**Kick-off: 4 kW AC servo motor**

We are starting an AC servo motor for a company that sells matched drives and motors to builders of milling machines and lathes. Its customers replace worn feed-axis motors, so ours must bolt to faces already machined and plug into cables already made. Plan for 6,000 a year.

**Rating**
- 4 kW: 19 N m continuous at 2000 rpm, 48 N m peak, in both directions. No holding brake.
- The drive supplies three-phase 380 V, up to 12 A continuous and 30 A peak. It handles overload protection.
- Air up to 40 °C, no fan, motor bolted to a metal machine face.

**Machine interface**
- Square flange, 155 mm. Pilot 130 mm h7, 5 mm high.
- Four M12 socket-head screws on a 126 mm square, driven from behind the flange.
- Shaft end 28 mm h6, tip 60 mm from the mounting face, with an 8 x 7 x 36 key and an M8 thread in the end.
- Pulley or coupling load: 1200 N across the shaft, 37.5 mm ahead of the mounting face, with 400 N pushing the shaft inward. Bearings last 10,000 hours at that load and 2000 rpm.

**Electrical interface**
- Two MIL-DTL-5015 shell 24 sockets facing up: four pins for power and earth, at least 15 for feedback. Both are covered when unplugged.
- Feedback of 2,500 lines a turn, with index and commutation signals, as RS-422 pairs. The drive gives 5 V at up to 0.2 A.

**Room and mass**
- No more than 270 mm behind the mounting face.
- Nothing outside the flange's square at the sides or below. Up to 160 mm above the shaft's axis.
- No more than 20 kg, since one fitter and a helper hang it on the machine.

**Environment**
- Coolant spray and metal dust: IP65 with plugs or covers in place.

# The design

**What the rating asks of the space**

19 N m at 2000 rpm is 19 × 209.4 = 3980 W. The flange is 155 mm square and nothing may stand outside it, so a 140 mm stator is about as large as fits with a wall round it. With an 85 mm bore and a 110 mm stack, the rated torque asks for a shear in the air gap of 19 / (2π × 0.0425² × 0.110) = 15 kPa. Permanent magnets can hold that without a fan.

An induction motor would give roughly half that shear, so its stack would grow to about 220 mm. Shields, coil ends and feedback take another 130 mm, which makes 350 mm against a limit of 270. I choose a permanent-magnet rotor.

**Twelve teeth, eight poles**

Each tooth carries its own coil. A distributed winding would carry every coil end across a pole pitch, 2π × 53 / 8 = 42 mm. A tooth coil crosses a 15 mm tooth, and its ends stand only about 11 mm past the stack.

Each coil has 32 turns of two 0.85 mm wires, with four coils in series per phase, in star. With about 2.5 mWb a pole I expect 135 V between lines per 1000 rpm, so 270 V at full speed. Forty turns would cut the current but raise that to about 340 V and leave the 380 V drive little to push with. At 2.05 N m per ampere hot, the motor draws 19 / 2.05 = 9.3 A rated and, with a little saturation, about 24 A at peak.

Both cores are stamped from 0.5 mm M400-50A, because the field alternates at 4 × 2000 / 60 = 133 Hz. The yoke is 9 mm, so half a pole's flux gives 1.25 mWb / (9 × 110 mm²) = 1.3 T.

Twelve slots and eight poles cog every 15°. The magnets therefore sit in four rows, each turned 3.75° from the last, which spreads them over one cogging period. The 32 tiles are glued to a 75 mm core and wrapped in 0.3 mm glass tape. That leaves 0.7 mm of running clearance. Brass rings close both ends and give metal to remove in balancing.

**Getting heat out and holding the stator**

The copper loses about 3 × 9.3² × 0.75 Ω = 195 W when hot, and the cores add to it. The housing is a finned 6063 extrusion. A die casting 170 mm long with 1° of draft would be 3 mm thicker at one end, and that metal would have to come from the stator. An extrusion has no draft, and 6,000 a year pays for its die.

The corners are cut back the full length so that the M12 screws can be reached. From screw centre to the nearest wall is 11.5 mm, enough for an 18 mm socket head.

The housing is heated to 180 °C and the stator drops in against a 1 mm shoulder. The fit is 0.22 mm tight, or 0.12 at the tolerance limit. I estimate the housing at 98 °C under rated load, where aluminium gives up about 0.13 mm. The grip can therefore vanish in the worst pair, so an M6 screw through the top sits in a notch in the core. At peak it would carry 48 / 0.07 = 690 N.

At 98 °C the housing also burns a hand that touches it. The rating label on top therefore needs a yellow hot-surface triangle, 15 mm high, which isn't in the model yet, and the manual calls for a ventilated guard on the machine wherever the motor can be reached.

**Carrying the pulley load**

The bearing centres are 166.5 mm apart and the load acts 50.5 mm ahead of the front one. The front bearing takes 1200 × 217 / 166.5 = 1564 N, or 1.6 kN with the rotor's weight. A 6206, rated 19.5 kN, lasts (19.5 / 1.6)³ = 1800 million turns, about 15,000 hours at 2000 rpm.

It also locates the shaft. An inward push goes from the circlip through the bearing into a retainer plate on three M5 screws. The rear 6205 slides in its seat against a wave washer with 125 N of preload, because housing and shaft expand differently. The washer pushes against the 400 N inward load, and the 275 N left is too little beside 1.6 kN to shorten the front bearing's life.

The C45 shaft is most loaded at the two ends of the front bearing, in the 28.6 mm circlip groove and the 29.4 mm undercut. Bending gives 22 to 23 MPa and peak torque about 10 MPa in shear, 29 MPa combined at both. Even a notch factor of 4 makes that only 116 MPa, against a fatigue strength of about 200. The key sees 48 / 0.014 = 3430 N over 28 × 3 mm, or 41 MPa; C45 yields at about 300.

**Castings round the housing**

The front shield carries the whole motor from the machine. It is gravity die cast in A356, which can be aged for strength, with a 17 mm flange and ribs on both sides of its web. Rear shield, encoder cover and pedestal carry little and have thin walls, so they are pressure die cast in A380. Bearing seats, registers and socket faces are machined; the pedestal's foot seals as cast.

**Reading 2,500 lines**

At a track radius of 17.5 mm one line is 2π × 17.5 / 2500 = 0.044 mm. A magnetic ring has far coarser poles and would need interpolation. I use a bought glass disc, a lamp below it and a sensor on a round board above. The board's components are not drawn.

The disc's hub runs in its own two 6801 bearings, so rotor vibration does not change the reading gap. One M4 screw draws the hub onto the shaft's end. A 0.3 mm spring plate holds the encoder body against turning but lets it follow the shaft axially, some 0.15 mm when warm. Slots in the plate's ears allow the zero to be set.

**Sockets and leads**

The feedback socket sits on a tower on the encoder cover. The power socket cannot go straight into the housing: its body needs a 37 mm hole, and between stator shoulder and rear register there are 34.5 mm. A pedestal 37 mm high carries it and gives the leads room to bend.

Three 1.5 mm² leads pass through a grommet. The earth lead goes to its own lug on the housing, where the paint must be masked, and has a spare turn, so it pulls tight last. The feedback harness is folded once, so that the cover comes off far enough to reach its plug.

**Keeping coolant out**

A 30 x 52 x 7 lip seal closes the shaft. It is drawn with its lip facing in, which pumps coolant inward, so it must be turned round. O-rings seal both shields and the cover, and flat nitrile gaskets seal the pedestal and sockets. Tethered caps cover the sockets.

**Assembly and service**

1. Weld the stator stack, fit insulation, wind, wedge and varnish. Shrink the housing on and fit the lock screw.
2. Build and balance the rotor. Press it into the front shield with its bearing, then fit circlip and seal from the front.
3. Guide the rotor into the stator on a fixture, because the magnets pull hard, and close the rear shield.
4. Fit the pedestal and power socket, then encoder, cover and feedback socket.

The encoder can be replaced with only the cover off. For bearings, the encoder comes off first and the rotor leaves through the front.

**Check against the brief**

- Flange 155 mm, pilot 130 h7 x 5, screws on 126 and shaft end 28 h6 with its tip at 60 mm, its key and M8: met as drawn.
- 19 N m continuous in 40 °C air, with no fan or brake fitted: to be tested for temperature.
- 48 N m peak: shaft and key carry it both ways; the torque at 24 A is to be tested.
- Drive current: 9.3 A and 24 A by estimate, within 12 and 30; to be tested.
- Bearing life: by fatigue about 15,000 h against 10,000 at the front, the more heavily loaded end. Grease life near 98 °C isn't shown; the bearing maker must work it out.
- Feedback: the disc has 2,500 lines, index and commutation. RS-422 output and 0.15 A of the 0.2 aren't shown: sensor and drivers must be chosen, and six terminated pairs alone take at least 6 × 20 = 120 mA.
- Sockets: met, both shell 24, facing up and capped, with 4 and 16 pins. The buyer must still give the pin order of the existing cables.
- Length behind the face: met, 243 mm of 270 over the rear cap's strap.
- Height above the axis: met, 145 mm of 160 over the power cap. Sides and underside are flush with the flange, so housing and rear shield must shrink by their tolerances and paint.
- Mass: about 17.8 kg by estimate; to be weighed.
- IP65: to be tested once the shaft seal is turned round.

Weak spots still open:
- The wire is class F, but the PET liners and wedges hold the winding to about 130 °C. Its temperature must be worked out; above that they become aramid.
- The feedback socket has no spare pair for a winding sensor, so overload protection rests on the drive's current model, which the buyer must confirm.
- Nitrile seals next to a 98 °C housing are near their long-term limit and must change to FKM.
- Outside the pedestal's foot holes only about 2.4 mm of gasket remains before the first housing groove, which must go.
- A standard 24 mm M12 washer does not fit beside the housing. Bare heads would dig into the aluminium at full torque, so the manual calls for narrow steel washers, 20 mm across and 2 mm thick, and for 40 N m. An oiled screw then pulls 40 / (0.14 × 0.012) = 24 kN, which puts 139 MPa on the 171 mm² under its washer; aged A356 yields at about 180 MPa. Dry screws pull only 16.7 kN, but four of them still hold 4 × 0.15 × 16,700 × 0.089 = 890 N m by friction, against a peak of 48. The buyer has yet to agree to washers and torque.

design.py (build123d, millimetres) builds the pieces and their assembly, and ends with product, the parts list, where each made piece names the folder of its shop programs. Its other words: bodies: what moves as one, the first standing still; joins: how the copies of a body hold; joints: a tree, each at 0 in the pose drawn; flexible: thin and springy; cables: drawn only; order: each copy with the way it comes from, and how far; show: about six seconds of the product at work; stands: false if it is held, hung or bolted down; mounted: what a wall, door or bench holds; in_place: wound, tied or threaded where it sits; yearly: how many are made in a year; spec: the ratings, loads, sizes and flows of such a product; drives: what moves each axis; tools: tool points with their payload; tolerances: datums, sizes and fits that matter, by piece. Part 1 of 2:

FILE: design.py
"""AC servo motor, 155 mm flange: 4 kW, 19 N m at 2000 rpm, 380 V, 12 slots and 8 poles, 2500-line encoder.

Pieces on the shaft's axis are built with z along it, toward the rear, and y up.
A size that ends in _AT is a station on that axis, measured from the mounting face.
"""
from math import cos, radians, sin, tan

from build123d import *


# Flange and front shield
FLANGE, FLANGE_T, FLANGE_R = 155, 17, 20
HALF = FLANGE / 2
PILOT_D, PILOT_H = 130, 5  # IEC 60072 pilot, h7
MOUNT_PITCH, MOUNT_HOLE = 126, 13.5  # M12 bolts
RECESS_D, RECESS_FLOOR, HUB_D = 122, 3, 82
RIBS, RIB_W, RIB_H = 8, 3, 2
PORT_NEAR, PORT_FAR = 42, 70
PORTS = [(PORT_NEAR, PORT_FAR), (-PORT_FAR, PORT_NEAR), (-PORT_NEAR, -PORT_FAR), (PORT_FAR, -PORT_NEAR)]
SINK_D, SINK_H = 12, 7
WEB_T, INNER_RIBS, INNER_RIB_W, INNER_RIB_H = 5, 6, 4, 8
SEAT_WALL, BOSS_D, LUG_BOSS_D = 5, 10, 8

# Allowances
STOCK, POUR_STOCK, DRAFT, CORE_DRAFT = 0.5, 1, 1.5, 3  # on pressure and on gravity die castings
LEAD, SLIP, SWING = 0.5, 0.04, 105  # lead-in chamfer, play of a register, radius that a facing cut starts from
CLEAR = {2: 2.2, 3: 3.4, 4: 4.5, 5: 5.5, 6: 6.6}
TAP_DRILL = {2: 1.6, 3: 2.5, 4: 3.3, 5: 4.2, 6: 5, 8: 6.8}
PITCH = {2: 0.4, 3: 0.5, 4: 0.7, 5: 0.8, 6: 1, 8: 1.25}
DRILL_POINT = 140

# Housing
HOUSING_L, TOP_BAND, SIDE_BAND, RELIEF_R = 170, 50, 51.5, 76
SIDE_GROOVES = [(18, 2), (22.5, 2.2), (27.5, 2.5), (33, 2.8), (39, 3.2), (45.5, 3.5)]  # place, width
TOP_GROOVES = [(21.5 + 5.5 * k, 2.8) for k in range(5)]
WALL_GROOVES = [(63.5 + 5 * k, 2) for k in range(3)]
GROOVE_RATIO, SHALLOW, PORT_ROOM, FIN_R = 2.7, 2, 6, 0.5
RAW_BORE, REGISTER_D, REGISTER_L, PORT_THREAD = 138, 141, 7, 17
CORD, CORD_GROOVE_W, CORD_GROOVE_H = 2, 2.65, 1.5  # O-rings
LEAD_HOLE, LEAD_OFF, EARTH_OFF = 10, 7.5, -10.5  # from the pedestal's middle
LEAD_D, GROMMET_BORE, GROMMET_D, GROMMET_T, GROMMET_L = 2.2, 5, 14, 1.5, 9.5

# Rear shield and encoder cover
REAR_AT, REAR_T = FLANGE_T + HOUSING_L, 8
COVER_AT, COVER_L, COVER_D, COVER_WALL, COVER_R, COVER_DRAFT = REAR_AT + REAR_T, 45, 110, 3, 3, 1
TOWER_W, TOWER_TOP, SHOULDER_W, SHOULDER_TOP = 46.5, 73, 64, 48
REAR_FLOOR, REAR_HOLE = 3.5, 20
COVER_REGISTER_D, COVER_REGISTER_L = 105, 6
LUG_CIRCLE, LUG_D, LUG_T, LUG_THREAD = 63.5, 12, 5, 8
TOWER_POCKET = (40, 34)

# Pedestal, sockets and caps
PEDESTAL_AT, PEDESTAL_W, PEDESTAL_H, PEDESTAL_R = 158, 46, 37, 2.5
PEDESTAL_WALL, PEDESTAL_FLOOR, COLUMN_D, WINDOW = 3, 5, 7, (32, 16)
FOOT_PITCH, FOOT_D = (27, 18), 7
SOCKET_W, SOCKET_PITCH, SOCKET_HOLE, SOCKET_T, BARREL_D, BARREL_H = 44.5, 34.9, 3.7, 3, 38.1, 20.6  # MIL-DTL-5015, shell 24, 1 1/2-18 UNEF
SOCKET_BACK_D, SOCKET_BACK_H, CUP_H, SOCKET_THREAD = 34.9, 7, 5, 8  # rear body of shell 24
PANEL_HOLE, PANEL_DEPTH = 37, 12  # room for that body in gasket and cover
POWER_PINS = [(7.5, 90 * k - 90) for k in range(4)]  # radius, angle: earth, U, V, W
SIGNAL_PINS = [(4.5, 72 * k + 90) for k in range(5)] + [(10.5, 36 * k) for k in range(10)]
GASKET_T, GASKET_GAP = 1, 0.8  # free and squeezed
CAP_D, CAP_H, CAP_SKIRT, CROWN_D, CROWN_T, CAP_GRIP = 42.5, 26, 5, 47.5, 2, 0.9
TAB_W, TAB_REACH, STRAP_W, STRAP_T, STRAP_REACH, EYE_Z = 10, 30, 10, 1.5, 30, 2.5
CAP_TURNS = (15, -48)
LABEL, LABEL_AT, STICKER_D, STICKER_PLACE, FILM_T = (34, 44), 97, 13, (10, 126), 0.2

# Bearings (bore, outside, width) and seal
FRONT_BEARING, REAR_BEARING, ENCODER_BEARING = (30, 62, 16), (25, 52, 15), (12, 21, 5)  # 6206, 6205, 6801
SEAL, SEAL_AT, SEAL_STOP_D, SEAL_PRESS = (30, 52, 7), -4, 48, 0.3
FRONT_BEARING_AT, REAR_BEARING_AT = 5, 172
RETAINER_AT = FRONT_BEARING_AT + FRONT_BEARING[2]
NEST_AT = RETAINER_AT - 0.15  # the outer ring stands proud of its nest, so that the retainer clamps it
RETAINER_D, RETAINER_BORE, RETAINER_T, RETAINER_CIRCLE, RETAINER_THREAD = 85, 54, 2.5, 37, 11
CIRCLIP_D, CIRCLIP_T, CIRCLIP_GROOVE = 28.6, 1.5, 1.6  # DIN 471, 30 x 1.5
WAVE_D, WAVE_BORE, WAVE_T, WAVES, WAVE_GAP, WAVE_FREE = 51, 44, 0.5, 4, 2.5, 3.7  # 125 N of preload

# Stator
STACK_AT, SHEET, SHEETS = 33, 0.5, 220
STACK_L = SHEET * SHEETS
STATOR_D, STATOR_BORE, SHRINK = 140, 85, 0.22
SLOTS, TOOTH_W, SLOT_IN, SLOT_OUT, SLOT_R, SLOT_MOUTH = 12, 15, 44.8, 61, 1, 3
PEG_CIRCLE, PEG_D, PEG_H, WELD_GROOVE, WELDS = 65.5, 3, 3, 3, 6
LOCK_W, LOCK_H = 6.2, 3  # notch for the M6 screw that holds the stator if an overheated housing eases its grip
LINER_T, CREEPAGE, WEDGE_W, WEDGE_T = 0.3, 2.5, 8, 2
LINER_L = STACK_L + 2 * CREEPAGE
SADDLE_R, INSULATOR_D, INSULATOR_T, COLLAR_BORE, COLLAR_T, COLLAR_H, GUARD_IN, GUARD_H = 1.5, 136, 2.5, 124, 2, 12, 45.2, 9
SADDLE_T = CREEPAGE + SADDLE_R
COIL_IN = GUARD_IN + COLLAR_T  # the guards hold the first turn a creepage distance from the bare tooth tips
COIL_GAP = 1.35  # half the lane that the winding needle leaves in a slot, which keeps its two phases apart
COIL_OUT, COIL_BACK, TAILS, TAIL_D, TAIL_AT = 58.9, 59.8, (49, 56), 2, 156

# Rotor
CORE_D, CORE_BORE, CORE_PRESS, TONGUE_W, TONGUE_H, CORE_HOLE, CORE_HOLE_CIRCLE = 75, 36, 0.09, 6, 2, 5, 28
POLES, ROWS, MAGNET_T, MAGNET_L, MAGNET_ARC, STAGGER, GLUE = 8, 4, 4, 27, 36, 3.75, 0.05
ROTOR_D = CORE_D + 2 * MAGNET_T
SPACER_T, BAND_T, RING_D, RING_T = 0.5, 0.3, 82, 4

# Shaft
SHAFT_D, SHAFT_TIP, SHAFT_STEP, END_THREAD = 28, -60, -7, 19  # IEC 60072 diameter, h6, with a DIN 332 M8 centre
KEY_W, KEY_H, KEY_L, KEY_SEAT, KEY_AT, KEY_GRIP = 8, 7, 36, 4, -37.5, 0.03  # DIN 6885 A in a P9 seat
COLLAR_D, NECK_D, SPINDLE_D, STUB_D, STUB_L, STUB_THREAD = 40, 31, 14, 8, 18, 10
UNDERCUT_W, UNDERCUT_H, TONGUE_PLAY = 2, 0.3, 0.2

# Encoder; its heights count from the body's pads
ENCODER_AT, ENCODER_D, ENCODER_H, ENCODER_WALL, PAD_H, ENCODER_FLOOR = 200, 54, 20, 2, 2, 4.5
PAD_CIRCLE, PAD_D, PAD_THREAD, POST_CIRCLE, POST_D, POST_THREAD = 22, 7, 7, 24, 6, 5.5
NEST_D, NEST_Z, NEST_LIP = 26, 4, 18
NEST_TOP = NEST_Z + 2 * ENCODER_BEARING[2]
HUB_Z, HUB_TOP, HUB_COLLAR, HUB_FLANGE, HUB_WEB = 1, 24, 14.5, 22, 3
DISC_D, DISC_BORE, DISC_T, DISC_Z = 39, 14, 1, 17
TRACK_R, TRACK_ANGLE, LAMP_Z, LAMP_TOWER, LAMP_HOLE, LAMP_RECESS = 17.5, 225, 9, (9, 7), 3.1, 4
LEAF_T, LEAF_D, LEAF_BORE, EAR_CIRCLE, EAR_W, EAR_REACH, EAR_SWING, EAR_THREAD = 0.3, 53, 35, 33, 18, 38, 14, 6
BOARD_T, BOARD_BORE, HEADER_Y, HEADER, PIN_PITCH = 1.6, 16, 17, (22, 4.25, 4.05), 1.25
PLUG_H, PLUG_GRIP, LAMP_PAD_R, LAMP_PAD_SPREAD = 7.3, 0.04, 23, 4.5

CENTRED_UP = (Align.CENTER, Align.CENTER, Align.MIN)


def polar(r, angle):
    return r * cos(radians(angle)), r * sin(radians(angle))


def lean(height, angle):
    """How far a drafted wall of that height leans."""
    return height * tan(radians(angle))


def outline(points, plane=Plane.XY):
    """A closed sketch through the points; a third value rounds that corner."""
    with BuildSketch(plane) as sketch:
        with BuildLine():
            Polyline(*[p[:2] for p in points], close=True)
        make_face()
        for p in (p for p in points if len(p) > 2):
            fillet(sketch.vertices().sort_by_distance(p[:2])[0], p[2])
    return sketch.sketch


def section(points):
    """A half section of (radius, z), to revolve about z."""
    return outline(points, Plane.XZ)


def drill_depth(size, thread):
    return thread + 3 * PITCH[size]


def tapped_hole(size, thread):
    """The room of a blind metric thread and its drill, from z = 0 down."""
    r, deep = TAP_DRILL[size] / 2, drill_depth(size, thread)
    tip = deep + r / tan(radians(DRILL_POINT / 2))
    with BuildPart() as hole:
        revolve(section([(0, 0), (size / 2, 0), (size / 2, -thread), (r, -thread), (r, -deep), (0, -tip)]), Axis.Z)
    return hole.part


def spigot(diameter, root, length):
    """Points of a register from its root to its tip, with the O-ring's groove in the middle."""
    r, way, middle = (diameter - SLIP) / 2, length / abs(length), root + length / 2
    floor, near, far = diameter / 2 - CORD_GROOVE_H, middle - way * CORD_GROOVE_W / 2, middle + way * CORD_GROOVE_W / 2
    return [(r, root), (r, near), (floor, near), (floor, far), (r, far), (r, root + length - way * LEAD), (r - LEAD, root + length)]


MOUNTS = [(x * MOUNT_PITCH / 2, y * MOUNT_PITCH / 2) for x, y in ((1, 1), (-1, 1), (-1, -1), (1, -1))]
RETAINER_HOLES = [polar(RETAINER_CIRCLE, 90 + 120 * k) for k in range(3)]
LUGS = [polar(LUG_CIRCLE, 45 + 90 * k) for k in range(4)]
SOCKET_HOLES = [(x * SOCKET_PITCH / 2, y * SOCKET_PITCH / 2) for x, y in ((1, 1), (-1, 1), (-1, -1), (1, -1))]
FEET = [(x * FOOT_PITCH[0] / 2, y * FOOT_PITCH[1] / 2) for x, y in ((1, 1), (-1, 1), (-1, -1), (1, -1))]
PEGS = [polar(PEG_CIRCLE, angle) for angle in (30, 150, 210, 330)]
WELD_SEAMS = [polar(STATOR_D / 2, 360 / WELDS * k) for k in range(WELDS)]
CORE_HOLES = [polar(CORE_HOLE_CIRCLE, 45 + 90 * k) for k in range(4)]
PADS = [(0, PAD_CIRCLE), (0, -PAD_CIRCLE)]
EARS = [(EAR_CIRCLE, 0), (-EAR_CIRCLE, 0)]
POSTS = [polar(POST_CIRCLE, 30 + 120 * k) for k in range(3)]
LAMP = polar(TRACK_R, TRACK_ANGLE)
SPIGOT_BORE = REGISTER_D / 2 - 3.5

# Front shield: what the lathe leaves of the casting
FRONT_OUTSIDE = [(SWING, 0), (PILOT_D / 2 - 0.01, 0), (PILOT_D / 2 - 0.01, LEAD - PILOT_H), (PILOT_D / 2 - LEAD, -PILOT_H)]
SEAL_BORE = [(SEAL[1] / 2 + LEAD, -PILOT_H), (SEAL[1] / 2, LEAD - PILOT_H), (SEAL[1] / 2, SEAL_AT + SEAL[2]), (SEAL_STOP_D / 2, SEAL_AT + SEAL[2])]
FRONT_SEAT = [(FRONT_BEARING[1] / 2 + LEAD, NEST_AT), (FRONT_BEARING[1] / 2, NEST_AT - LEAD), (FRONT_BEARING[1] / 2, FRONT_BEARING_AT), (SEAL_STOP_D / 2, FRONT_BEARING_AT)]
FRONT_SPIGOT = [(SWING, FLANGE_T), *spigot(REGISTER_D, FLANGE_T, REGISTER_L)]


def front_shield_casting():
    more = POUR_STOCK
    front, back, floor, tip, seat_top = -PILOT_H - more, FLANGE_T + more, RECESS_FLOOR + WEB_T, FLANGE_T + REGISTER_L + more, NEST_AT + more
    seal, seat, rim = SEAL[1] / 2 - more, FRONT_BEARING[1] / 2 - more, REGISTER_D / 2 + more
    recess_lean, room_lean, nest = lean(RECESS_FLOOR - front, CORE_DRAFT), lean(tip - floor, CORE_DRAFT), FRONT_BEARING[1] / 2 + SEAT_WALL
    with BuildPart() as shield:
        with BuildSketch(Plane.XY.offset(back)):
            RectangleRounded(FLANGE, FLANGE, FLANGE_R)
        extrude(amount=-more - back, taper=DRAFT)
        Cylinder(SPIGOT_BORE + 1, 2 * tip, mode=Mode.SUBTRACT)
        revolve(section([
            (seal, front), (HUB_D / 2, front), (HUB_D / 2 + recess_lean, RECESS_FLOOR, 1), (RECESS_D / 2 - recess_lean, RECESS_FLOOR, 1), (RECESS_D / 2, front),
            (PILOT_D / 2 + more, front), (PILOT_D / 2 + more + lean(PILOT_H, CORE_DRAFT), -more), (rim, -more), (rim + lean(REGISTER_L, CORE_DRAFT), back), (rim, tip),
            (SPIGOT_BORE, tip), (SPIGOT_BORE - room_lean, floor, 3), (nest + room_lean, floor, 3), (nest, seat_top),
            (seat, seat_top), (seat - lean(FRONT_BEARING[2], CORE_DRAFT), FRONT_BEARING_AT + more), (SEAL_STOP_D / 2 - more - STOCK, FRONT_BEARING_AT + more),
            (SEAL_STOP_D / 2 - more, SEAL_AT + SEAL[2] - more), (seal - recess_lean, SEAL_AT + SEAL[2] - more)]), Axis.Z)
        with BuildSketch(Plane.XY.offset(RECESS_FLOOR)):
            with PolarLocations((HUB_D + RECESS_D) / 4, RIBS):
                Rectangle((RECESS_D - HUB_D) / 2 + 4, RIB_W)
        extrude(amount=-RIB_H, taper=10)
        with BuildSketch(Plane.XY.offset(floor)):  # ribs and screw bosses round the bearing
            with PolarLocations((nest + SPIGOT_BORE) / 2, INNER_RIBS, 30):
                Rectangle(SPIGOT_BORE - nest + 2, INNER_RIB_W + 1)
        extrude(amount=INNER_RIB_H, taper=CORE_DRAFT)
        with Locations(*[(x, y, floor) for x, y in RETAINER_HOLES]):
            Cone(BOSS_D / 2 + lean(seat_top - floor, CORE_DRAFT), BOSS_D / 2, seat_top - floor, align=CENTRED_UP)
    return shield.part


def make_front_shield():
    tip = FLANGE_T + REGISTER_L
    with BuildPart() as shield:
        add(front_shield_casting())
        revolve(section([*FRONT_OUTSIDE, *SEAL_BORE, *FRONT_SEAT[::-1], (HUB_D / 2 + 5, NEST_AT), (HUB_D / 2 + 5, tip), *FRONT_SPIGOT[::-1]]), Axis.Z, mode=Mode.INTERSECT)
        with Locations(*MOUNTS):
            Cylinder(MOUNT_HOLE / 2, FLANGE_T, align=CENTRED_UP, mode=Mode.SUBTRACT)
        with Locations(*PORTS):
            Cylinder(SINK_D / 2, SINK_H, align=CENTRED_UP, mode=Mode.SUBTRACT)
            Cylinder(CLEAR[6] / 2, FLANGE_T, align=CENTRED_UP, mode=Mode.SUBTRACT)
        with Locations(*[(x, y, NEST_AT) for x, y in RETAINER_HOLES]):
            add(tapped_hole(5, RETAINER_THREAD), mode=Mode.SUBTRACT)
    return shield.part


def body_outline(plane=Plane.XY):
    """The square of housing and rear shield, its corners relieved for the mounting bolts."""
    with BuildSketch(plane) as sketch:
        Rectangle(FLANGE, 2 * SIDE_BAND)
        Rectangle(2 * TOP_BAND, FLANGE)
        Circle(RELIEF_R)
        fillet(sketch.vertices(), 1.5)
    return sketch.sketch


def housing_profile():
    """The extruded section. Grooves are shallow where a screw port lies under them."""
    grooves = [((side * HALF, way * at), 0, width, width * GROOVE_RATIO) for at, width in SIDE_GROOVES for side in (1, -1) for way in (1, -1)]
    grooves += [((way * at, side * HALF), 90, width, min(width * GROOVE_RATIO, at / 3.5)) for at, width in TOP_GROOVES for side in (1, -1) for way in (1, -1)]
    grooves += [((side * TOP_BAND, way * at), 0, width, SHALLOW) for at, width in WALL_GROOVES for side in (1, -1) for way in (1, -1)]
    with BuildSketch() as profile:
        add(body_outline())
        plain = set(profile.vertices())
        for place, angle, width, depth in grooves:
            over_port = any(abs(place[angle == 0] - port[angle == 0]) < PORT_ROOM and abs(place[angle != 0] - port[angle != 0]) < 2 * PORT_ROOM for port in PORTS)
            with Locations(place):
                RectangleRounded(2 * (SHALLOW if over_port else depth), width, 0.8, rotation=angle, mode=Mode.SUBTRACT)
        mouths = [v for v in profile.vertices() if v not in plain and min(abs(abs(v.X) - HALF), abs(abs(v.Y) - HALF), abs(abs(v.X) - TOP_BAND)) < 1e-4]
        fillet(mouths, FIN_R)
        Circle(RAW_BORE / 2, mode=Mode.SUBTRACT)
    return profile.sketch


# Housing, from its front face: the stator goes in from the front and stops at a shoulder
STATOR_STOP = STACK_AT + STACK_L - FLANGE_T
HOUSING_FRONT_BORE = [(REGISTER_D / 2 + 0.6, 0), (REGISTER_D / 2, 1), (REGISTER_D / 2, REGISTER_L + 1), (STATOR_D / 2, REGISTER_L + 2.5), (STATOR_D / 2, STATOR_STOP), (RAW_BORE / 2, STATOR_STOP)]
HOUSING_REAR_BORE = [(REGISTER_D / 2 + 0.6, HOUSING_L), (REGISTER_D / 2, HOUSING_L - 1), (REGISTER_D / 2, HOUSING_L - REGISTER_L - 1), (RAW_BORE / 2, HOUSING_L - REGISTER_L - 2.5)]
HOUSING_TOP = Plane((0, HALF, PEDESTAL_AT - FLANGE_T), x_dir=(-1, 0, 0), z_dir=(0, 1, 0))
TOP_WALL, LOCK = 12, (0, LABEL_AT - PEDESTAL_AT)


def make_housing():
    with BuildPart() as housing:
        extrude(housing_profile(), HOUSING_L)
        revolve(section([(0, 0), *HOUSING_FRONT_BORE, (0, STATOR_STOP)]), Axis.Z, mode=Mode.SUBTRACT)
        revolve(section([(0, HOUSING_L), *HOUSING_REAR_BORE, (0, HOUSING_REAR_BORE[-1][1])]), Axis.Z, mode=Mode.SUBTRACT)
        with Locations(*[Pos(x, y, HOUSING_L) for x, y in PORTS], *[Pos(x, y) * Rot(180, 0, 0) for x, y in PORTS]):
            add(tapped_hole(6, PORT_THREAD), mode=Mode.SUBTRACT)
        with BuildSketch(HOUSING_TOP):  # lead hole, pedestal screws, earth screw and, under the label, the stator's lock screw
            with Locations((0, LEAD_OFF)):
                Circle(LEAD_HOLE / 2)
            with Locations(*FEET, (0, EARTH_OFF)):
                Circle(2)
            with Locations(LOCK):
                Circle(3)
        extrude(amount=-TOP_WALL, mode=Mode.SUBTRACT)
    return housing.part


# Rear shield, from the face that lies on the housing
REAR_NEST = REAR_BEARING_AT - REAR_AT
REAR_SEAT_FLOOR = REAR_NEST + REAR_BEARING[2] + WAVE_GAP
EAR_TOP = ENCODER_AT - LEAF_T - REAR_AT
REAR_SEAT = [(REAR_BEARING[1] / 2 + LEAD, REAR_NEST), (REAR_BEARING[1] / 2 + 0.01, REAR_NEST + LEAD), (REAR_BEARING[1] / 2 + 0.01, REAR_SEAT_FLOOR), (REAR_HOLE / 2, REAR_SEAT_FLOOR)]
REAR_SPIGOT = [(SWING, 0), *spigot(REGISTER_D, 0, -REGISTER_L)]
COVER_SPIGOT = [(SWING, REAR_T), *spigot(COVER_REGISTER_D, REAR_T, COVER_REGISTER_L)]


def rear_shield_casting():
    tip, nest_tip, back, crest = -REGISTER_L - STOCK, REAR_NEST - STOCK, REAR_T + STOCK, REAR_T + COVER_REGISTER_L + STOCK
    seat, nest, rim, ring = REAR_BEARING[1] / 2 - STOCK, REAR_BEARING[1] / 2 + SEAT_WALL, REGISTER_D / 2 + STOCK, COVER_REGISTER_D / 2 + STOCK
    room_lean, ring_lean = lean(REAR_FLOOR - tip, CORE_DRAFT), lean(COVER_REGISTER_L, CORE_DRAFT)
    with BuildPart() as shield:
        extrude(body_outline(Plane.XY.offset(-STOCK)), back + STOCK, taper=DRAFT)
        Cylinder(SPIGOT_BORE + 1, 2 * crest, mode=Mode.SUBTRACT)
        revolve(section([
            (seat, nest_tip), (nest, nest_tip), (nest + lean(REAR_FLOOR - nest_tip, CORE_DRAFT), REAR_FLOOR, 2), (SPIGOT_BORE - room_lean, REAR_FLOOR, 2), (SPIGOT_BORE, tip),
            (rim, tip), (rim + lean(REGISTER_L, CORE_DRAFT), -STOCK), (rim, back), (ring + ring_lean, back), (ring, crest), (ring - 5, crest), (ring - 5 - ring_lean, REAR_T, 1),
            (REAR_HOLE / 2 - 1, REAR_T), (REAR_HOLE / 2 - STOCK, REAR_SEAT_FLOOR - STOCK), (seat - lean(REAR_BEARING[2], CORE_DRAFT), REAR_SEAT_FLOOR - STOCK)]), Axis.Z)
        with BuildSketch(Plane.XY.offset(REAR_FLOOR)):  # ribs, and bosses for the cover's screws
            with PolarLocations((nest + SPIGOT_BORE) / 2, RIBS):
                Rectangle(SPIGOT_BORE - nest + 2, INNER_RIB_W)
        extrude(amount=-INNER_RIB_H + 2, taper=CORE_DRAFT)
        with Locations(*[(x, y, 2 - REGISTER_L) for x, y in LUGS]):
            Cone(LUG_BOSS_D / 2, LUG_BOSS_D / 2 + room_lean, REAR_FLOOR + REGISTER_L - 2, align=CENTRED_UP)
        with Locations(*[(x, y, REAR_T) for x, y in EARS]):  # posts for the encoder's spring plate
            Cone(BOSS_D / 2, BOSS_D / 2 - ring_lean, EAR_TOP + STOCK - REAR_T, align=CENTRED_UP)
    return shield.part


def make_rear_shield():
    crest, inside = REAR_T + COVER_REGISTER_L, EAR_CIRCLE + BOSS_D
    with BuildPart() as shield:
        add(rear_shield_casting())
        revolve(section([*REAR_SPIGOT, (inside, -REGISTER_L), (inside, REAR_NEST), *REAR_SEAT, (REAR_HOLE / 2, EAR_TOP), (inside, EAR_TOP), (inside, crest), *COVER_SPIGOT[::-1]]), Axis.Z, mode=Mode.INTERSECT)
        with Locations(*PORTS):
            Cylinder(CLEAR[6] / 2, REAR_T, align=CENTRED_UP, mode=Mode.SUBTRACT)
        with Locations(*[(x, y, REAR_T) for x, y in LUGS]):
            add(tapped_hole(4, LUG_THREAD), mode=Mode.SUBTRACT)
        with Locations(*[(x, y, EAR_TOP) for x, y in EARS]):
            add(tapped_hole(3, EAR_THREAD), mode=Mode.SUBTRACT)
    return shield.part


def well(width, length, plane):
    """The pocket under a socket, with a column left in each corner for its screw."""
    x, y, column = width / 2, length / 2, (SOCKET_PITCH - COLUMN_D) / 2
    quarter = [(x, column, 1.6), (column, column, min(COLUMN_D / 2, y - column - 1.7)), (column, y, 1.6)]
    half = quarter + [(-u, v, r) for u, v, r in quarter[::-1]]
    return outline(half + [(-u, -v, r) for u, v, r in half], plane)


# Encoder cover, from its mouth
COVER_BORE = [(COVER_REGISTER_D / 2 + 0.6, 0), (COVER_REGISTER_D / 2, 1), (COVER_REGISTER_D / 2, COVER_REGISTER_L + 0.3), (COVER_REGISTER_D / 2 - 1, COVER_REGISTER_L + 0.3)]
TOWER_FACE = Plane((0, TOWER_TOP, COVER_L / 2), x_dir=(-1, 0, 0), z_dir=(0, 1, 0))


def cover_room():
    r, top = COVER_D / 2 - COVER_WALL, COVER_L - COVER_WALL
    with BuildPart() as room:
        revolve(section([(0, -STOCK), (r, -STOCK), (r - lean(top, DRAFT), top, 2), (0, top)]), Axis.Z)
    return room.part


def cover_well():
    with BuildPart() as pocket:
        extrude(well(*TOWER_POCKET, TOWER_FACE.offset(STOCK)), -TOWER_TOP / 2, taper=DRAFT)
        with BuildSketch(TOWER_FACE.offset(STOCK)):
            Circle(PANEL_HOLE / 2)
        extrude(amount=-PANEL_DEPTH - STOCK, taper=CORE_DRAFT)
    return pocket.part


def cover_casting():
    r, tall = COVER_D / 2, COVER_L + STOCK
    with BuildPart() as cover:
        revolve(section([(0, -STOCK), (r, -STOCK), (r - lean(tall, COVER_DRAFT), COVER_L, COVER_R), (0, COVER_L)]), Axis.Z)
        with BuildSketch(Plane.XY.offset(-STOCK)):
            RectangleRounded(SHOULDER_W, SHOULDER_TOP, 2, align=(Align.CENTER, Align.MIN))
        extrude(amount=tall, taper=COVER_DRAFT)
        with BuildSketch(Plane.XY.offset(-STOCK)):
            Rectangle(TOWER_W, TOWER_TOP + STOCK + 1, align=(Align.CENTER, Align.MIN))
        extrude(amount=tall, taper=COVER_DRAFT)
        split(bisect_by=TOWER_FACE.offset(STOCK), keep=Keep.BOTTOM)
        with BuildSketch(Plane.XY.offset(-STOCK)):  # screw lugs
            with PolarLocations(LUG_CIRCLE - LUG_D / 2, 4, 45):
                SlotOverall(2 * LUG_D, LUG_D)
        extrude(amount=LUG_T + STOCK, taper=CORE_DRAFT)
        add(cover_room(), mode=Mode.SUBTRACT)
        add(cover_well(), mode=Mode.SUBTRACT)
    return cover.part


def make_encoder_cover():
    with BuildPart() as cover:
        add(cover_casting())
        revolve(section([(0, -1), (SWING, -1), (SWING, 0), *COVER_BORE, (0, COVER_BORE[-1][1])]), Axis.Z, mode=Mode.SUBTRACT)
        split(bisect_by=TOWER_FACE, keep=Keep.BOTTOM)
        with Locations(*LUGS):
            Cylinder(CLEAR[4] / 2, LUG_T, align=CENTRED_UP, mode=Mode.SUBTRACT)
        with Locations(*[TOWER_FACE.location * Pos(hole) for hole in SOCKET_HOLES]):
            add(tapped_hole(3, SOCKET_THREAD), mode=Mode.SUBTRACT)
    return cover.part


def pedestal_casting():
    top, inside = Plane.XY.offset(PEDESTAL_H + STOCK), PEDESTAL_W - 2 * PEDESTAL_WALL
    with BuildPart() as pedestal:
        with BuildSketch(top):
            RectangleRounded(PEDESTAL_W, PEDESTAL_W, PEDESTAL_R)
        extrude(amount=-PEDESTAL_H - STOCK, taper=0.8)
        extrude(well(inside, inside, top), PEDESTAL_FLOOR - PEDESTAL_H - STOCK, taper=DRAFT + 0.2, mode=Mode.SUBTRACT)
        with BuildSketch(Plane.XY.offset(PEDESTAL_FLOOR)):  # window for the leads and the earth screw
            SlotOverall(*WINDOW, rotation=90)
        extrude(amount=-PEDESTAL_FLOOR, taper=CORE_DRAFT, mode=Mode.SUBTRACT)
        with Locations(*[(x, y, -GASKET_GAP) for x, y in FEET]):  # feet take the screws' load and set the gasket's squeeze
            Cone(FOOT_D / 2 - 0.1, FOOT_D / 2, GASKET_GAP, align=CENTRED_UP)
    return pedestal.part


def make_pedestal():
    with BuildPart() as pedestal:
        add(pedestal_casting())
        split(bisect_by=Plane.XY.offset(PEDESTAL_H), keep=Keep.BOTTOM)
        with Locations(*[(x, y, -GASKET_GAP) for x, y in FEET]):
            Cylinder(CLEAR[4] / 2, GASKET_GAP + PEDESTAL_FLOOR, align=CENTRED_UP, mode=Mode.SUBTRACT)
        with Locations(*[(x, y, PEDESTAL_H) for x, y in SOCKET_HOLES]):
            add(tapped_hole(3, SOCKET_THREAD), mode=Mode.SUBTRACT)
    return pedestal.part


def make_pedestal_gasket():
    with BuildPart() as gasket:
        with BuildSketch():
            RectangleRounded(SOCKET_W, SOCKET_W, PEDESTAL_R)
            SlotOverall(*WINDOW, rotation=90, mode=Mode.SUBTRACT)
            with Locations(*FEET):
                Circle(FOOT_D / 2 + 0.2, mode=Mode.SUBTRACT)
        extrude(amount=GASKET_T)
    return gasket.part


def make_socket_gasket():
    with BuildPart() as gasket:
        with BuildSketch():
            RectangleRounded(SOCKET_W, SOCKET_W, PEDESTAL_R)
            Circle(PANEL_HOLE / 2, mode=Mode.SUBTRACT)
            with Locations(*SOCKET_HOLES):
                Circle(CLEAR[3] / 2, mode=Mode.SUBTRACT)
        extrude(amount=GASKET_T)
    return gasket.part


def flange_socket(pins, pin_d):
    """A keyed flange socket with pins in front and solder cups behind; shell, insert and pins are one solid"""
    with BuildPart() as socket:
        with BuildSketch():
            RectangleRounded(SOCKET_W, SOCKET_W, PEDESTAL_R)
            with Locations(*SOCKET_HOLES):
                Circle(SOCKET_HOLE / 2, mode=Mode.SUBTRACT)
        extrude(amount=SOCKET_T)
        top, r = SOCKET_T + BARREL_H, BARREL_D / 2
        revolve(section([(0, -SOCKET_BACK_H), (SOCKET_BACK_D / 2, -SOCKET_BACK_H), (SOCKET_BACK_D / 2, 1), (r, 1), (r, top - 1), (r - 1, top), (r - 2.5, top), (r - 2.5, 2 * SOCKET_T), (0, 2 * SOCKET_T)]), Axis.Z)
        with Locations((0, r - 3, 2 * SOCKET_T)):
            Box(2.4, 3, BARREL_H - 5, align=CENTRED_UP)
        with Locations(*[(*polar(*pin), -SOCKET_BACK_H - CUP_H) for pin in pins]):
            Cylinder(pin_d / 2, SOCKET_BACK_H + CUP_H + top - 4, align=CENTRED_UP)
    return socket.part


def make_power_socket():
    return flange_socket(POWER_PINS, 3.6)


def make_signal_socket():
    return flange_socket([*SIGNAL_PINS, (0, 0)], 1.6)  # the middle pin is spare


CAP_ROOM = [(0, 0), ((BARREL_D - CAP_GRIP) / 2, 0), ((BARREL_D - CAP_GRIP) / 2, BARREL_H), (BARREL_D / 2 - 2, BARREL_H), (BARREL_D / 2 - 2, CAP_H - CROWN_T), (0, CAP_H - CROWN_T)]


def make_dust_cap():
    """Cap, pull tab, strap and the eye that stays on the socket's barrel; z = 0 is the socket's flange."""
    r, under = CAP_D / 2, CAP_H - CROWN_T
    with BuildPart() as cap:
        revolve(section([(0, CAP_SKIRT), (r - 0.7, CAP_SKIRT), (r, under), (CROWN_D / 2, under), (CROWN_D / 2, CAP_H, 1), (0, CAP_H)]), Axis.Z)
        with Locations((0, 0, EYE_Z)):
            Cylinder(r, STRAP_T, align=CENTRED_UP)
        with BuildSketch(Plane.XY.offset(under)):
            with Locations((TAB_REACH / 2, 0)):
                SlotOverall(TAB_REACH, TAB_W)
        extrude(amount=STRAP_T)
        root, bend = 2.5 - r, 5
        strap = [(root, EYE_Z), (-STRAP_REACH, EYE_Z, bend), (-STRAP_REACH, under + STRAP_T, bend), (root, under + STRAP_T),
                 (root, under), (STRAP_T - STRAP_REACH, under, bend - STRAP_T), (STRAP_T - STRAP_REACH, EYE_Z + STRAP_T, bend - STRAP_T), (root, EYE_Z + STRAP_T)]
        extrude(section(strap), STRAP_W / 2, both=True)
        revolve(section(CAP_ROOM), Axis.Z, mode=Mode.SUBTRACT)
    return cap.part


def make_rating_label():
    with BuildPart() as label:
        with BuildSketch():
            RectangleRounded(*LABEL, 1.5)
        extrude(amount=FILM_T)
    return label.part


def make_sticker():
    with BuildPart() as sticker:
        Cylinder(STICKER_D / 2, FILM_T, align=CENTRED_UP)
    return sticker.part


# Shaft: diameter and station at which each step ends, from the tip
CORE_SEAT_AT, CORE_SEAT_END = STACK_AT - RING_T, STACK_AT + STACK_L + RING_T + 2
STUB_AT = ENCODER_AT + HUB_Z
SHAFT_END = STUB_AT + STUB_L
SHAFT_STEPS = [(SHAFT_D, SHAFT_STEP), (FRONT_BEARING[0] + 0.01, RETAINER_AT), (COLLAR_D, CORE_SEAT_AT), (CORE_BORE + CORE_PRESS, CORE_SEAT_END),
               (NECK_D, REAR_BEARING_AT), (REAR_BEARING[0] + 0.01, REAR_AT + 1), (SPINDLE_D, STUB_AT), (STUB_D - 0.02, SHAFT_END)]
SHAFT_GROOVES = [(CIRCLIP_D, FRONT_BEARING_AT - CIRCLIP_GROOVE, CIRCLIP_GROOVE),  # diameter, station, width; the rest let the grinding wheel run out
                 (SHAFT_D - 2 * UNDERCUT_H, SHAFT_STEP - UNDERCUT_W, UNDERCUT_W), (FRONT_BEARING[0] - 2 * UNDERCUT_H, RETAINER_AT - UNDERCUT_W, UNDERCUT_W),
                 (CORE_BORE - 2 * UNDERCUT_H, CORE_SEAT_AT, UNDERCUT_W / 2 + 0.1), (REAR_BEARING[0] - 2 * UNDERCUT_H, REAR_BEARING_AT, UNDERCUT_W), (STUB_D - 2 * UNDERCUT_H, STUB_AT, UNDERCUT_W)]
TONGUE_FLOOR = CORE_BORE / 2 - TONGUE_H - TONGUE_PLAY
CENTRES = (11, 5.5)  # mouths of the 60 degree centres at tip and stub


def shaft_profile(stock=(0,) * len(SHAFT_STEPS)):
    """The stepped outline from tip to stub, each outer edge chamfered; stock is what a step keeps for grinding."""
    points, start, sizes = [], SHAFT_TIP, [0, *(d for d, end in SHAFT_STEPS), 0]
    for k, ((d, end), more) in enumerate(zip(SHAFT_STEPS, stock)):
        r, edge, last = d / 2 + more, (LEAD if k else 2 * LEAD) + more, LEAD + more
        points += [(r - edge, start), (r, start + edge)] if d > sizes[k] else [(r, start)]
        points += [(r, end - last), (r - last, end)] if d > sizes[k + 2] else [(r, end)]
        start = end
    return points


def make_shaft():
    with BuildPart() as shaft:
        revolve(section([(0, SHAFT_TIP), *shaft_profile(), (0, SHAFT_END)]), Axis.Z)
        for d, at, width in SHAFT_GROOVES:
            revolve(section([(d / 2, at), (COLLAR_D, at), (COLLAR_D, at + width), (d / 2, at + width)]), Axis.Z, mode=Mode.SUBTRACT)
        with BuildSketch(Plane((0, SHAFT_D / 2 - KEY_SEAT, KEY_AT), x_dir=(0, 0, 1), z_dir=(0, 1, 0))):
            SlotOverall(KEY_L - KEY_GRIP, KEY_W - KEY_GRIP)
        extrude(amount=KEY_H, mode=Mode.SUBTRACT)
        with BuildSketch(Plane((0, TONGUE_FLOOR, (STACK_AT + CORE_SEAT_END) / 2), x_dir=(0, 0, 1), z_dir=(0, 1, 0))):  # way for the laminations' tongues
            SlotCenterToCenter(CORE_SEAT_END - STACK_AT, TONGUE_W + TONGUE_PLAY)
        extrude(amount=2 * TONGUE_H, mode=Mode.SUBTRACT)
        for place, size, thread, mouth in ((Pos(0, 0, SHAFT_TIP) * Rot(180, 0, 0), 8, END_THREAD, CENTRES[0]), (Pos(0, 0, SHAFT_END), 4, STUB_THREAD, CENTRES[1])):
            with Locations(place):
                add(tapped_hole(size, thread), mode=Mode.SUBTRACT)
                Cone(0, mouth / 2, lean(mouth / 2, 60), align=(Align.CENTER, Align.CENTER, Align.MAX), mode=Mode.SUBTRACT)
    return shaft.part


def make_key():
    with BuildPart() as key:
        with BuildSketch():
            SlotOverall(KEY_L, KEY_W, rotation=90)
        extrude(amount=KEY_H)
        chamfer(key.edges().group_by(Axis.Z)[0] + key.edges().group_by(Axis.Z)[-1], 0.3)
    return key.part


def slot_width(u, inset=0):
    """Half the width of a stator slot at the distance u from the axis, less a lining."""
    half = radians(180 / SLOTS)
    return (u * sin(half) - TOOTH_W / 2 - inset) / cos(half)


def slot_outline():
    """One stator slot, lying along x, with its mouth into the bore."""
    side = [(STATOR_BORE / 2 - 1, SLOT_MOUTH / 2), (SLOT_IN, SLOT_MOUTH / 2), (SLOT_IN, slot_width(SLOT_IN), 0.3), (SLOT_OUT, slot_width(SLOT_OUT), SLOT_R)]
    return [(u, -v, *r) for u, v, *r in side] + side[::-1]


def make_stator_lamination():
    with BuildPart() as lamination:
        with BuildSketch():
            Circle((STATOR_D + SHRINK) / 2)
            Circle(STATOR_BORE / 2, mode=Mode.SUBTRACT)
            with PolarLocations(0, SLOTS, 180 / SLOTS):
                add(outline(slot_outline()), mode=Mode.SUBTRACT)
            with Locations(*PEGS):
                Circle(PEG_D / 2, mode=Mode.SUBTRACT)
            with Locations(*WELD_SEAMS):
                Circle(WELD_GROOVE / 2, mode=Mode.SUBTRACT)
            with Locations((0, STATOR_D / 2)):
                RectangleRounded(LOCK_W, 2 * LOCK_H, 0.4, mode=Mode.SUBTRACT)
        extrude(amount=SHEET)
    return lamination.part


LINER_IN = SLOT_IN + LINER_T  # the legs run into the corners under the tooth tips, and lap the wedge's edges


def make_slot_liner():
    tip_u, tip_v = polar(LINER_T, 180 / SLOTS - 90)
    outer = [(LINER_IN, slot_width(LINER_IN)), (SLOT_OUT, slot_width(SLOT_OUT), SLOT_R)]
    inner = [(LINER_IN + tip_u, slot_width(LINER_IN) + tip_v), (SLOT_OUT - LINER_T, slot_width(SLOT_OUT - LINER_T, LINER_T), SLOT_R - LINER_T)]
    mirrored = lambda side: [(u, -v, *r) for u, v, *r in side]
    with BuildPart() as liner:
        extrude(outline(outer + mirrored(outer)[::-1] + mirrored(inner) + inner[::-1]), LINER_L, dir=(0, 0, 1))
    return liner.part


def make_slot_wedge():
    with BuildPart() as wedge:
        Box(WEDGE_W, LINER_L, WEDGE_T, align=CENTRED_UP)
    return wedge.part


def make_end_insulator():
    """A ring with a saddle over each tooth; collar and guards keep the coil ends in place."""
    r, w = COLLAR_BORE / 2, TOOTH_W / 2
    with BuildPart() as finger:
        extrude(outline([(-w, 0), (w, 0), (w, SADDLE_T, SADDLE_R), (-w, SADDLE_T, SADDLE_R)], Plane.YZ.offset(GUARD_IN)), r + 1 - GUARD_IN, dir=(1, 0, 0))
        with BuildSketch():
            with Locations((GUARD_IN, 0)):
                Rectangle(COLLAR_T, TOOTH_W, align=(Align.MIN, Align.CENTER))
        extrude(amount=GUARD_H, taper=1)
    with BuildPart() as insulator:
        collar_lean = lean(COLLAR_H, 1)
        revolve(section([(r, 0), (INSULATOR_D / 2, 0), (INSULATOR_D / 2 - 0.1, INSULATOR_T), (r + COLLAR_T + collar_lean, INSULATOR_T, 0.8), (r + COLLAR_T, COLLAR_H), (r + collar_lean, COLLAR_H)]), Axis.Z)
        with PolarLocations(0, SLOTS):
            add(finger.part)
        with Locations(*[(x, y, -PEG_H) for x, y in PEGS]):
            Cone(PEG_D / 2 - 0.3, PEG_D / 2 - 0.2, PEG_H, align=CENTRED_UP)
    return insulator.part


def make_coil():
    """32 turns on one tooth, which lies along x, with the two tails at the rear; the turns are one solid"""
    w, length, corner, half = TOOTH_W + 2 * LINER_T + 0.04, STACK_L + 2 * SADDLE_T + 0.04, SADDLE_R + LINER_T, 180 / SLOTS
    with BuildPart() as coil:
        for u in (COIL_IN, COIL_OUT, COIL_BACK):
            lane, back = lean(u, half) - COIL_GAP, (SLOT_OUT - LINER_T - 0.02 - u * cos(radians(half))) / sin(radians(half))
            build = min(lane, back) - w / 2
            with BuildSketch(Plane.YZ.offset(u)):
                RectangleRounded(w + 2 * build, length + 2 * build, corner + build)
        loft(ruled=True)
        with BuildSketch(Plane.YZ):
            RectangleRounded(w, length, corner)
        extrude(amount=STATOR_D, mode=Mode.SUBTRACT)
        with Locations(*[(u, 0, length / 2 + 2) for u in TAILS]):
            Cylinder(TAIL_D / 2, TAIL_AT - STACK_AT - STACK_L / 2 - length / 2 - 2, align=CENTRED_UP)
    return coil.part


def make_rotor_lamination():
    with BuildPart() as lamination:
        with BuildSketch():
            Circle(CORE_D / 2)
            Circle(CORE_BORE / 2, mode=Mode.SUBTRACT)
            with Locations((0, CORE_BORE / 2)):
                RectangleRounded(TONGUE_W, 2 * TONGUE_H, 0.4)
            with Locations(*CORE_HOLES):
                Circle(CORE_HOLE / 2, mode=Mode.SUBTRACT)
        extrude(amount=SHEET)
    return lamination.part


def ring(bore, outside, height):
    with BuildPart() as part:
        with BuildSketch():
            Circle(outside / 2)
            Circle(bore / 2, mode=Mode.SUBTRACT)
        extrude(amount=height)
    return part.part


RING_BORE = [(CORE_BORE / 2 + LEAD, 0), (CORE_BORE / 2, LEAD), (CORE_BORE / 2, RING_T)]


def make_balance_ring():
    with BuildPart() as balance:
        revolve(section([*RING_BORE, (RING_D / 2, RING_T), (RING_D / 2, 0)]), Axis.Z)
    return balance.part


def make_magnet():
    inner, outer = CORE_D / 2 + GLUE, ROTOR_D / 2
    with BuildPart() as magnet:
        revolve(section([(inner, 0), (outer, 0), (outer, MAGNET_L), (inner, MAGNET_L)]), Axis.Z, MAGNET_ARC)
    return magnet.part


def make_row_spacer():
    return ring(CORE_D + 2 * GLUE, ROTOR_D - 0.2, SPACER_T)


def make_rotor_band():
    return ring(ROTOR_D, ROTOR_D + 2 * BAND_T, STACK_L - 1)


def make_bearing_retainer():
    with BuildPart() as retainer:
        add(ring(RETAINER_BORE, RETAINER_D, RETAINER_T))
        with Locations(*RETAINER_HOLES):
            Cylinder(CLEAR[5] / 2, RETAINER_T, align=CENTRED_UP, mode=Mode.SUBTRACT)
    return retainer.part


def ball_track(size):
    """The radii of a bearing's pitch circle and of its balls."""
    return (size[0] + size[1]) / 4, (size[1] - size[0]) * 0.15


def make_inner_ring(size, land):
    circle, ball = ball_track(size)
    with BuildPart() as inner:
        add(ring(size[0], land, size[2]))
        with Locations((0, 0, size[2] / 2)):
            Torus(circle, ball + 0.03, mode=Mode.SUBTRACT)
    return inner.part


def make_outer_ring(size, land):
    """The outer ring with a seal set back from each face; its row of balls is one ring"""
    (circle, ball), r, width, edge, seal = ball_track(size), size[1] / 2, size[2], 0.3, size[2] / 8
    race, lip = 2 * circle - land / 2, land / 2 + 0.05
    with BuildPart() as outer:
        revolve(section([(lip, edge), (race, edge), (race, 0), (r - edge, 0), (r, edge), (r, width - edge), (r - edge, width), (race, width), (race, width - edge),
                         (lip, width - edge), (lip, width - seal), (race, width - seal), (race, seal), (lip, seal)]), Axis.Z)
        with Locations((0, 0, width / 2)):
            Torus(circle, ball)
    return outer.part


def make_shaft_seal():
    """DIN 3760 A: the closed side faces out, the lip is drawn into the shaft."""
    shaft, r, width = SEAL[0] / 2, (SEAL[1] + SEAL_PRESS) / 2, SEAL[2]
    with BuildPart() as seal:
        revolve(section([(r, 0), (r, width - LEAD), (r - LEAD, width), (r - 2, width), (r - 2, 1.8), (shaft + 3, 1.8), (shaft + 2.2, width - 1), (shaft + 0.8, width - 1),
                         (shaft - 0.2, width - 2), (shaft + 1, 2), (shaft + 0.3, 0), (shaft + 3, 0), (shaft + 3.5, 0.6), (r - 3.5, 0.6), (r - 3, 0)]), Axis.Z)
    return seal.part


def make_circlip():
    with BuildPart() as circlip:
        with BuildSketch():
            with Locations((0, -0.7)):
                Circle(CIRCLIP_D / 2 + 2.8)
            eyes = [polar(CIRCLIP_D / 2 + 2.4, 90 + side * 13) for side in (1, -1)]
            with Locations(*eyes):
                Circle(2.6)
                Circle(1, mode=Mode.SUBTRACT)
            Circle(CIRCLIP_D / 2, mode=Mode.SUBTRACT)
            Rectangle(2, CIRCLIP_D, align=(Align.CENTER, Align.MIN), mode=Mode.SUBTRACT)
        extrude(amount=CIRCLIP_T)
    return circlip.part


def make_wave_washer():
    """Drawn at its free height; z = 0 is its middle."""
    rise = (WAVE_FREE - WAVE_T) / 2
    with BuildPart() as washer:
        for flank in range(2 * WAVES):
            for angle in ((flank + k / 4) * 180 / WAVES for k in range(5)):
                x, y = polar(1, angle)
                with BuildSketch(Plane((0, 0, rise * cos(radians(WAVES * angle))), x_dir=(x, y, 0), z_dir=(y, -x, 0))):
                    with Locations(((WAVE_D + WAVE_BORE) / 4, 0)):
                        Rectangle((WAVE_D - WAVE_BORE) / 2, WAVE_T)
            loft()
    return washer.part


# Encoder body: what the lathe leaves of the bearing nest
NEST_R = (ENCODER_BEARING[1] + 0.03) / 2  # room for retaining compound
NEST_BORE = [(NEST_R + 0.3, NEST_TOP), (NEST_R, NEST_TOP - 0.3), (NEST_R, NEST_Z), (NEST_LIP / 2, NEST_Z), (NEST_LIP / 2, 0)]


def encoder_body_casting():
    r, top, seat = ENCODER_D / 2, ENCODER_H + STOCK, ENCODER_BEARING[1] / 2 - STOCK
    wall_lean, nest_lean = lean(top - PAD_H, DRAFT), lean(NEST_TOP - ENCODER_FLOOR, CORE_DRAFT)
    with BuildPart() as body:
        revolve(section([
            (NEST_LIP / 2 - 0.8, PAD_H), (r - wall_lean, PAD_H), (r, top), (r - ENCODER_WALL, top), (r - ENCODER_WALL - 1.5 * wall_lean, ENCODER_FLOOR, 1),
            (NEST_D / 2 + nest_lean, ENCODER_FLOOR, 1), (NEST_D / 2, NEST_TOP), (seat, NEST_TOP), (seat - nest_lean, NEST_Z + STOCK), (NEST_LIP / 2 - STOCK, NEST_Z + STOCK)]), Axis.Z)
        with Locations(*PADS):
            Cone(PAD_D / 2 - 0.3, PAD_D / 2, PAD_H, align=CENTRED_UP)
        with Locations(*[(x, y, ENCODER_FLOOR) for x, y in PADS]):
            Cone(PAD_D / 2 + nest_lean, PAD_D / 2, PAD_THREAD, align=CENTRED_UP)
        with BuildSketch(Plane.XY.offset(ENCODER_FLOOR)):
            with PolarLocations(TRACK_R - 1, 1, TRACK_ANGLE):
                SlotOverall(*LAMP_TOWER)
        extrude(amount=NEST_TOP - ENCODER_FLOOR, taper=DRAFT)
        with Locations(*[(x, y, ENCODER_FLOOR) for x, y in POSTS]):
            Cone(POST_D / 2 + 0.3, POST_D / 2 - 0.3, top - ENCODER_FLOOR, align=CENTRED_UP)
        revolve(section([(0, 0), (r - lean(top, DRAFT), 0), (r, top), (0, top)]), Axis.Z, mode=Mode.INTERSECT)
    return body.part


def make_encoder_body():
    with BuildPart() as body:
        add(encoder_body_casting())
        split(bisect_by=Plane.XY.offset(ENCODER_H), keep=Keep.BOTTOM)
        revolve(section([(0, NEST_TOP), *NEST_BORE, (0, 0)]), Axis.Z, mode=Mode.SUBTRACT)
        with Locations(*[(x, y, ENCODER_H) for x, y in POSTS]):
            add(tapped_hole(2, POST_THREAD), mode=Mode.SUBTRACT)
        with Locations(*[Pos(pad) * Rot(180, 0, 0) for pad in PADS]):
            add(tapped_hole(3, PAD_THREAD), mode=Mode.SUBTRACT)
        with Locations(LAMP):
            Cylinder(LAMP_RECESS / 2, LAMP_Z + 1, align=CENTRED_UP, mode=Mode.SUBTRACT)
            Cylinder(LAMP_HOLE / 2, NEST_TOP, align=CENTRED_UP, mode=Mode.SUBTRACT)
    return body.part


# Encoder hub: journal, collar and flange from the front; the disc's seat from the rear
HUB_JOURNAL = (ENCODER_BEARING[0] + 0.01) / 2
HUB_FRONT = [(HUB_JOURNAL - 0.3, HUB_Z), (HUB_JOURNAL, HUB_Z + 0.3), (HUB_JOURNAL, NEST_TOP), (HUB_COLLAR / 2, NEST_TOP), (HUB_COLLAR / 2, NEST_TOP + 1), (HUB_FLANGE / 2, NEST_TOP + 1), (HUB_FLANGE / 2, DISC_Z)]
HUB_REAR = [(DISC_BORE / 2 - GLUE - 0.3, HUB_TOP), (DISC_BORE / 2 - GLUE, HUB_TOP - 0.3), (DISC_BORE / 2 - GLUE, DISC_Z), (HUB_FLANGE / 2, DISC_Z)]
HUB_BORE = [(STUB_D / 2 + 0.3, HUB_Z), (STUB_D / 2, HUB_Z + 0.3), (STUB_D / 2, HUB_TOP - HUB_WEB), (CLEAR[4] / 2, HUB_TOP - HUB_WEB), (CLEAR[4] / 2, HUB_TOP)]


def make_encoder_hub():
    with BuildPart() as hub:
        revolve(section([*HUB_FRONT, *HUB_REAR[-2::-1], *HUB_BORE[::-1]]), Axis.Z)
    return hub.part


def make_code_disc():
    return ring(DISC_BORE, DISC_D, DISC_T)


def make_spring_plate():
    """Stiff against turning, soft along the shaft; its slots let the encoder's zero be set."""
    with BuildPart() as plate:
        with BuildSketch() as flat:
            Circle(LEAF_D / 2)
            Rectangle(2 * EAR_REACH, EAR_W)
            fillet(flat.vertices(), 3)
            Circle(LEAF_BORE / 2, mode=Mode.SUBTRACT)
            with Locations(*PADS):
                Circle(CLEAR[3] / 2, mode=Mode.SUBTRACT)
            for angle in (0, 180):
                with BuildLine(mode=Mode.PRIVATE) as way:
                    CenterArc((0, 0), EAR_CIRCLE, angle - EAR_SWING / 2, EAR_SWING)
                SlotArc(way.edge(), CLEAR[3], mode=Mode.SUBTRACT)
        extrude(amount=LEAF_T)
    return plate.part


LAMP_PADS = [polar(LAMP_PAD_R, TRACK_ANGLE + side * LAMP_PAD_SPREAD) for side in (-1, 1)]


def make_encoder_board():
    with BuildPart() as board:
        add(ring(BOARD_BORE, ENCODER_D, BOARD_T))
        with Locations(*POSTS):
            Cylinder(CLEAR[2] / 2, BOARD_T, align=CENTRED_UP, mode=Mode.SUBTRACT)
    return board.part

def make_lamp():
    with BuildPart() as lamp:
        revolve(section([(0, 0), (1.9, 0), (1.9, 1), (1.5, 1), (1.5, 5.2, 1.4), (0, 5.2)]), Axis.Z)
        with Locations((0, 1.25, -4), (0, -1.25, -4)):
            Box(0.5, 0.5, 4, align=CENTRED_UP)
    return lamp.part


PLUG = (HEADER[0] - 2, HEADER[1] - 1.5)


def make_header():
    with BuildPart() as header:
        Box(*HEADER, align=CENTRED_UP)
        with Locations((0, 0, 1)):
            Box(*PLUG, HEADER[2], align=CENTRED_UP, mode=Mode.SUBTRACT)
        with Locations((0, PLUG[1] / 2, 1)):
            Box(6, 2, HEADER[2], align=CENTRED_UP, mode=Mode.SUBTRACT)
    return header.part


def make_plug():
    with BuildPart() as plug:
        Box(PLUG[0] + PLUG_GRIP, PLUG[1] + PLUG_GRIP, PLUG_H - 1, align=CENTRED_UP)
        with Locations((0, PLUG[1] / 2, 0)):  # key
            Box(5.8, 2, PLUG_H - 1, align=CENTRED_UP)
    return plug.part


EARTH_LUG_T, EARTH_BARREL_Y, EARTH_BARREL_TOP, EARTH_WASHER_T = 0.8, 7, 6, 0.5


def make_earth_lug():
    with BuildPart() as lug:
        with BuildSketch():
            Circle(4)
            Rectangle(3.6, EARTH_BARREL_Y, align=(Align.CENTER, Align.MIN))
            Circle(2.15, mode=Mode.SUBTRACT)
        extrude(amount=EARTH_LUG_T)
        with Locations((0, EARTH_BARREL_Y)):
            Cylinder(2, EARTH_BARREL_TOP, align=CENTRED_UP)
    return lug.part


def make_grommet():
    """A flanged sleeve that lines the lead hole and grips the three leads; z = 0 is the housing's top."""
    bore, r = GROMMET_BORE / 2, LEAD_HOLE / 2 + 0.2
    with BuildPart() as grommet:
        revolve(section([(bore, GROMMET_T, 0.8), (GROMMET_D / 2, GROMMET_T, 0.8), (GROMMET_D / 2, 0), (r, 0), (r, -GROMMET_L, 1), (bore, -GROMMET_L, 1)]), Axis.Z)
    return grommet.part


def make_o_ring(register):
    with BuildPart() as o_ring:
        Torus(register / 2 - CORD_GROOVE_H + CORD / 2, CORD / 2)
    return o_ring.part


HEADS = {"ISO4762": {4: (7, 4, 3), 6: (10, 6, 5)}, "ISO7380": {5: (9.5, 2.75, 3)}, "ISO7045": {2: (4, 1.6, 2), 3: (5.6, 2.4, 3)}}  # across, high, key


def make_screw(standard, size, length):
    across, high, key = HEADS[standard][size]
    r, tip, crown = size / 2, 0.12 * size, 0.1 * high if standard == "ISO4762" else 0.7 * high
    with BuildPart() as screw:
        revolve(section([(0, -length), (r - tip, -length), (r, tip - length), (r, 0), (across / 2, 0), (across / 2, high, crown), (0, high)]), Axis.Z)
        with BuildSketch(Plane.XY.offset(high)):
            if standard == "ISO7045":
                Rectangle(key, key / 4)
                Rectangle(key / 4, key)
            else:
                RegularPolygon(key / 2, 6, major_radius=False)
        extrude(amount=-0.55 * high, mode=Mode.SUBTRACT)
    return screw.part


def make_set_screw(size, length):
    r, tip = size / 2, 0.1 * size
    with BuildPart() as screw:
        revolve(section([(0, -length), (r - tip, -length), (r, tip - length), (r, 0), (0, 0)]), Axis.Z)
        with BuildSketch():
            RegularPolygon(size / 4, 6, major_radius=False)
        extrude(amount=-0.6 * size, mode=Mode.SUBTRACT)
    return screw.part


# Places: the shaft's axis runs along y, at the height of half the flange
def on_axis(station, place=(0, 0), turn=0):
    return Plane((0, station, HALF), x_dir=(-1, 0, 0), z_dir=(0, 1, 0)).location * Pos(place) * Rot(0, 0, turn)


def on_top(station, height, place=(0, 0)):
    return Pos(place[0], station + place[1], HALF + height)


FORWARD = Rot(180, 0, 0)
PEDESTAL_Z = HALF + GASKET_GAP
SOCKETS = [(PEDESTAL_AT, PEDESTAL_Z + PEDESTAL_H + GASKET_GAP), (COVER_AT + COVER_L / 2, TOWER_TOP + GASKET_GAP)]  # station, height of the flange's underside
GASKET_DROP = (GASKET_T + GASKET_GAP) / 2
ROW_AT = [STACK_AT + SPACER_T / 2 + k * (MAGNET_L + SPACER_T) for k in range(ROWS)]
TEETH = [360 / SLOTS * (k - 1) for k in range(SLOTS)]
BOARD_TOP = ENCODER_AT + ENCODER_H + BOARD_T
LANDS = {FRONT_BEARING: 40.3, REAR_BEARING: 33.6, ENCODER_BEARING: 14.9}  # outside of the inner rings
WASHER_T = {3: 0.5, 4: 0.8}  # ISO 7089

if __name__ == "__main__":
    stator_sheet, rotor_sheet, magnet, coil = make_stator_lamination(), make_rotor_lamination(), make_magnet(), make_coil()
    liner, wedge, insulator, spacer, balance = make_slot_liner(), make_slot_wedge(), make_end_insulator(), make_row_spacer(), make_balance_ring()
    cap, gasket, shield_ring = make_dust_cap(), make_socket_gasket(), make_o_ring(REGISTER_D)
    inner = {size: make_inner_ring(size, land) for size, land in LANDS.items()}
    outer = {size: make_outer_ring(size, land) for size, land in LANDS.items()}
    m6x25, m6x20, m5x12 = make_screw("ISO4762", 6, 25), make_screw("ISO4762", 6, 20), make_screw("ISO7380", 5, 12)
    m4x14, m4x12, m4x8 = make_screw("ISO4762", 4, 14), make_screw("ISO4762", 4, 12), make_screw("ISO4762", 4, 8)
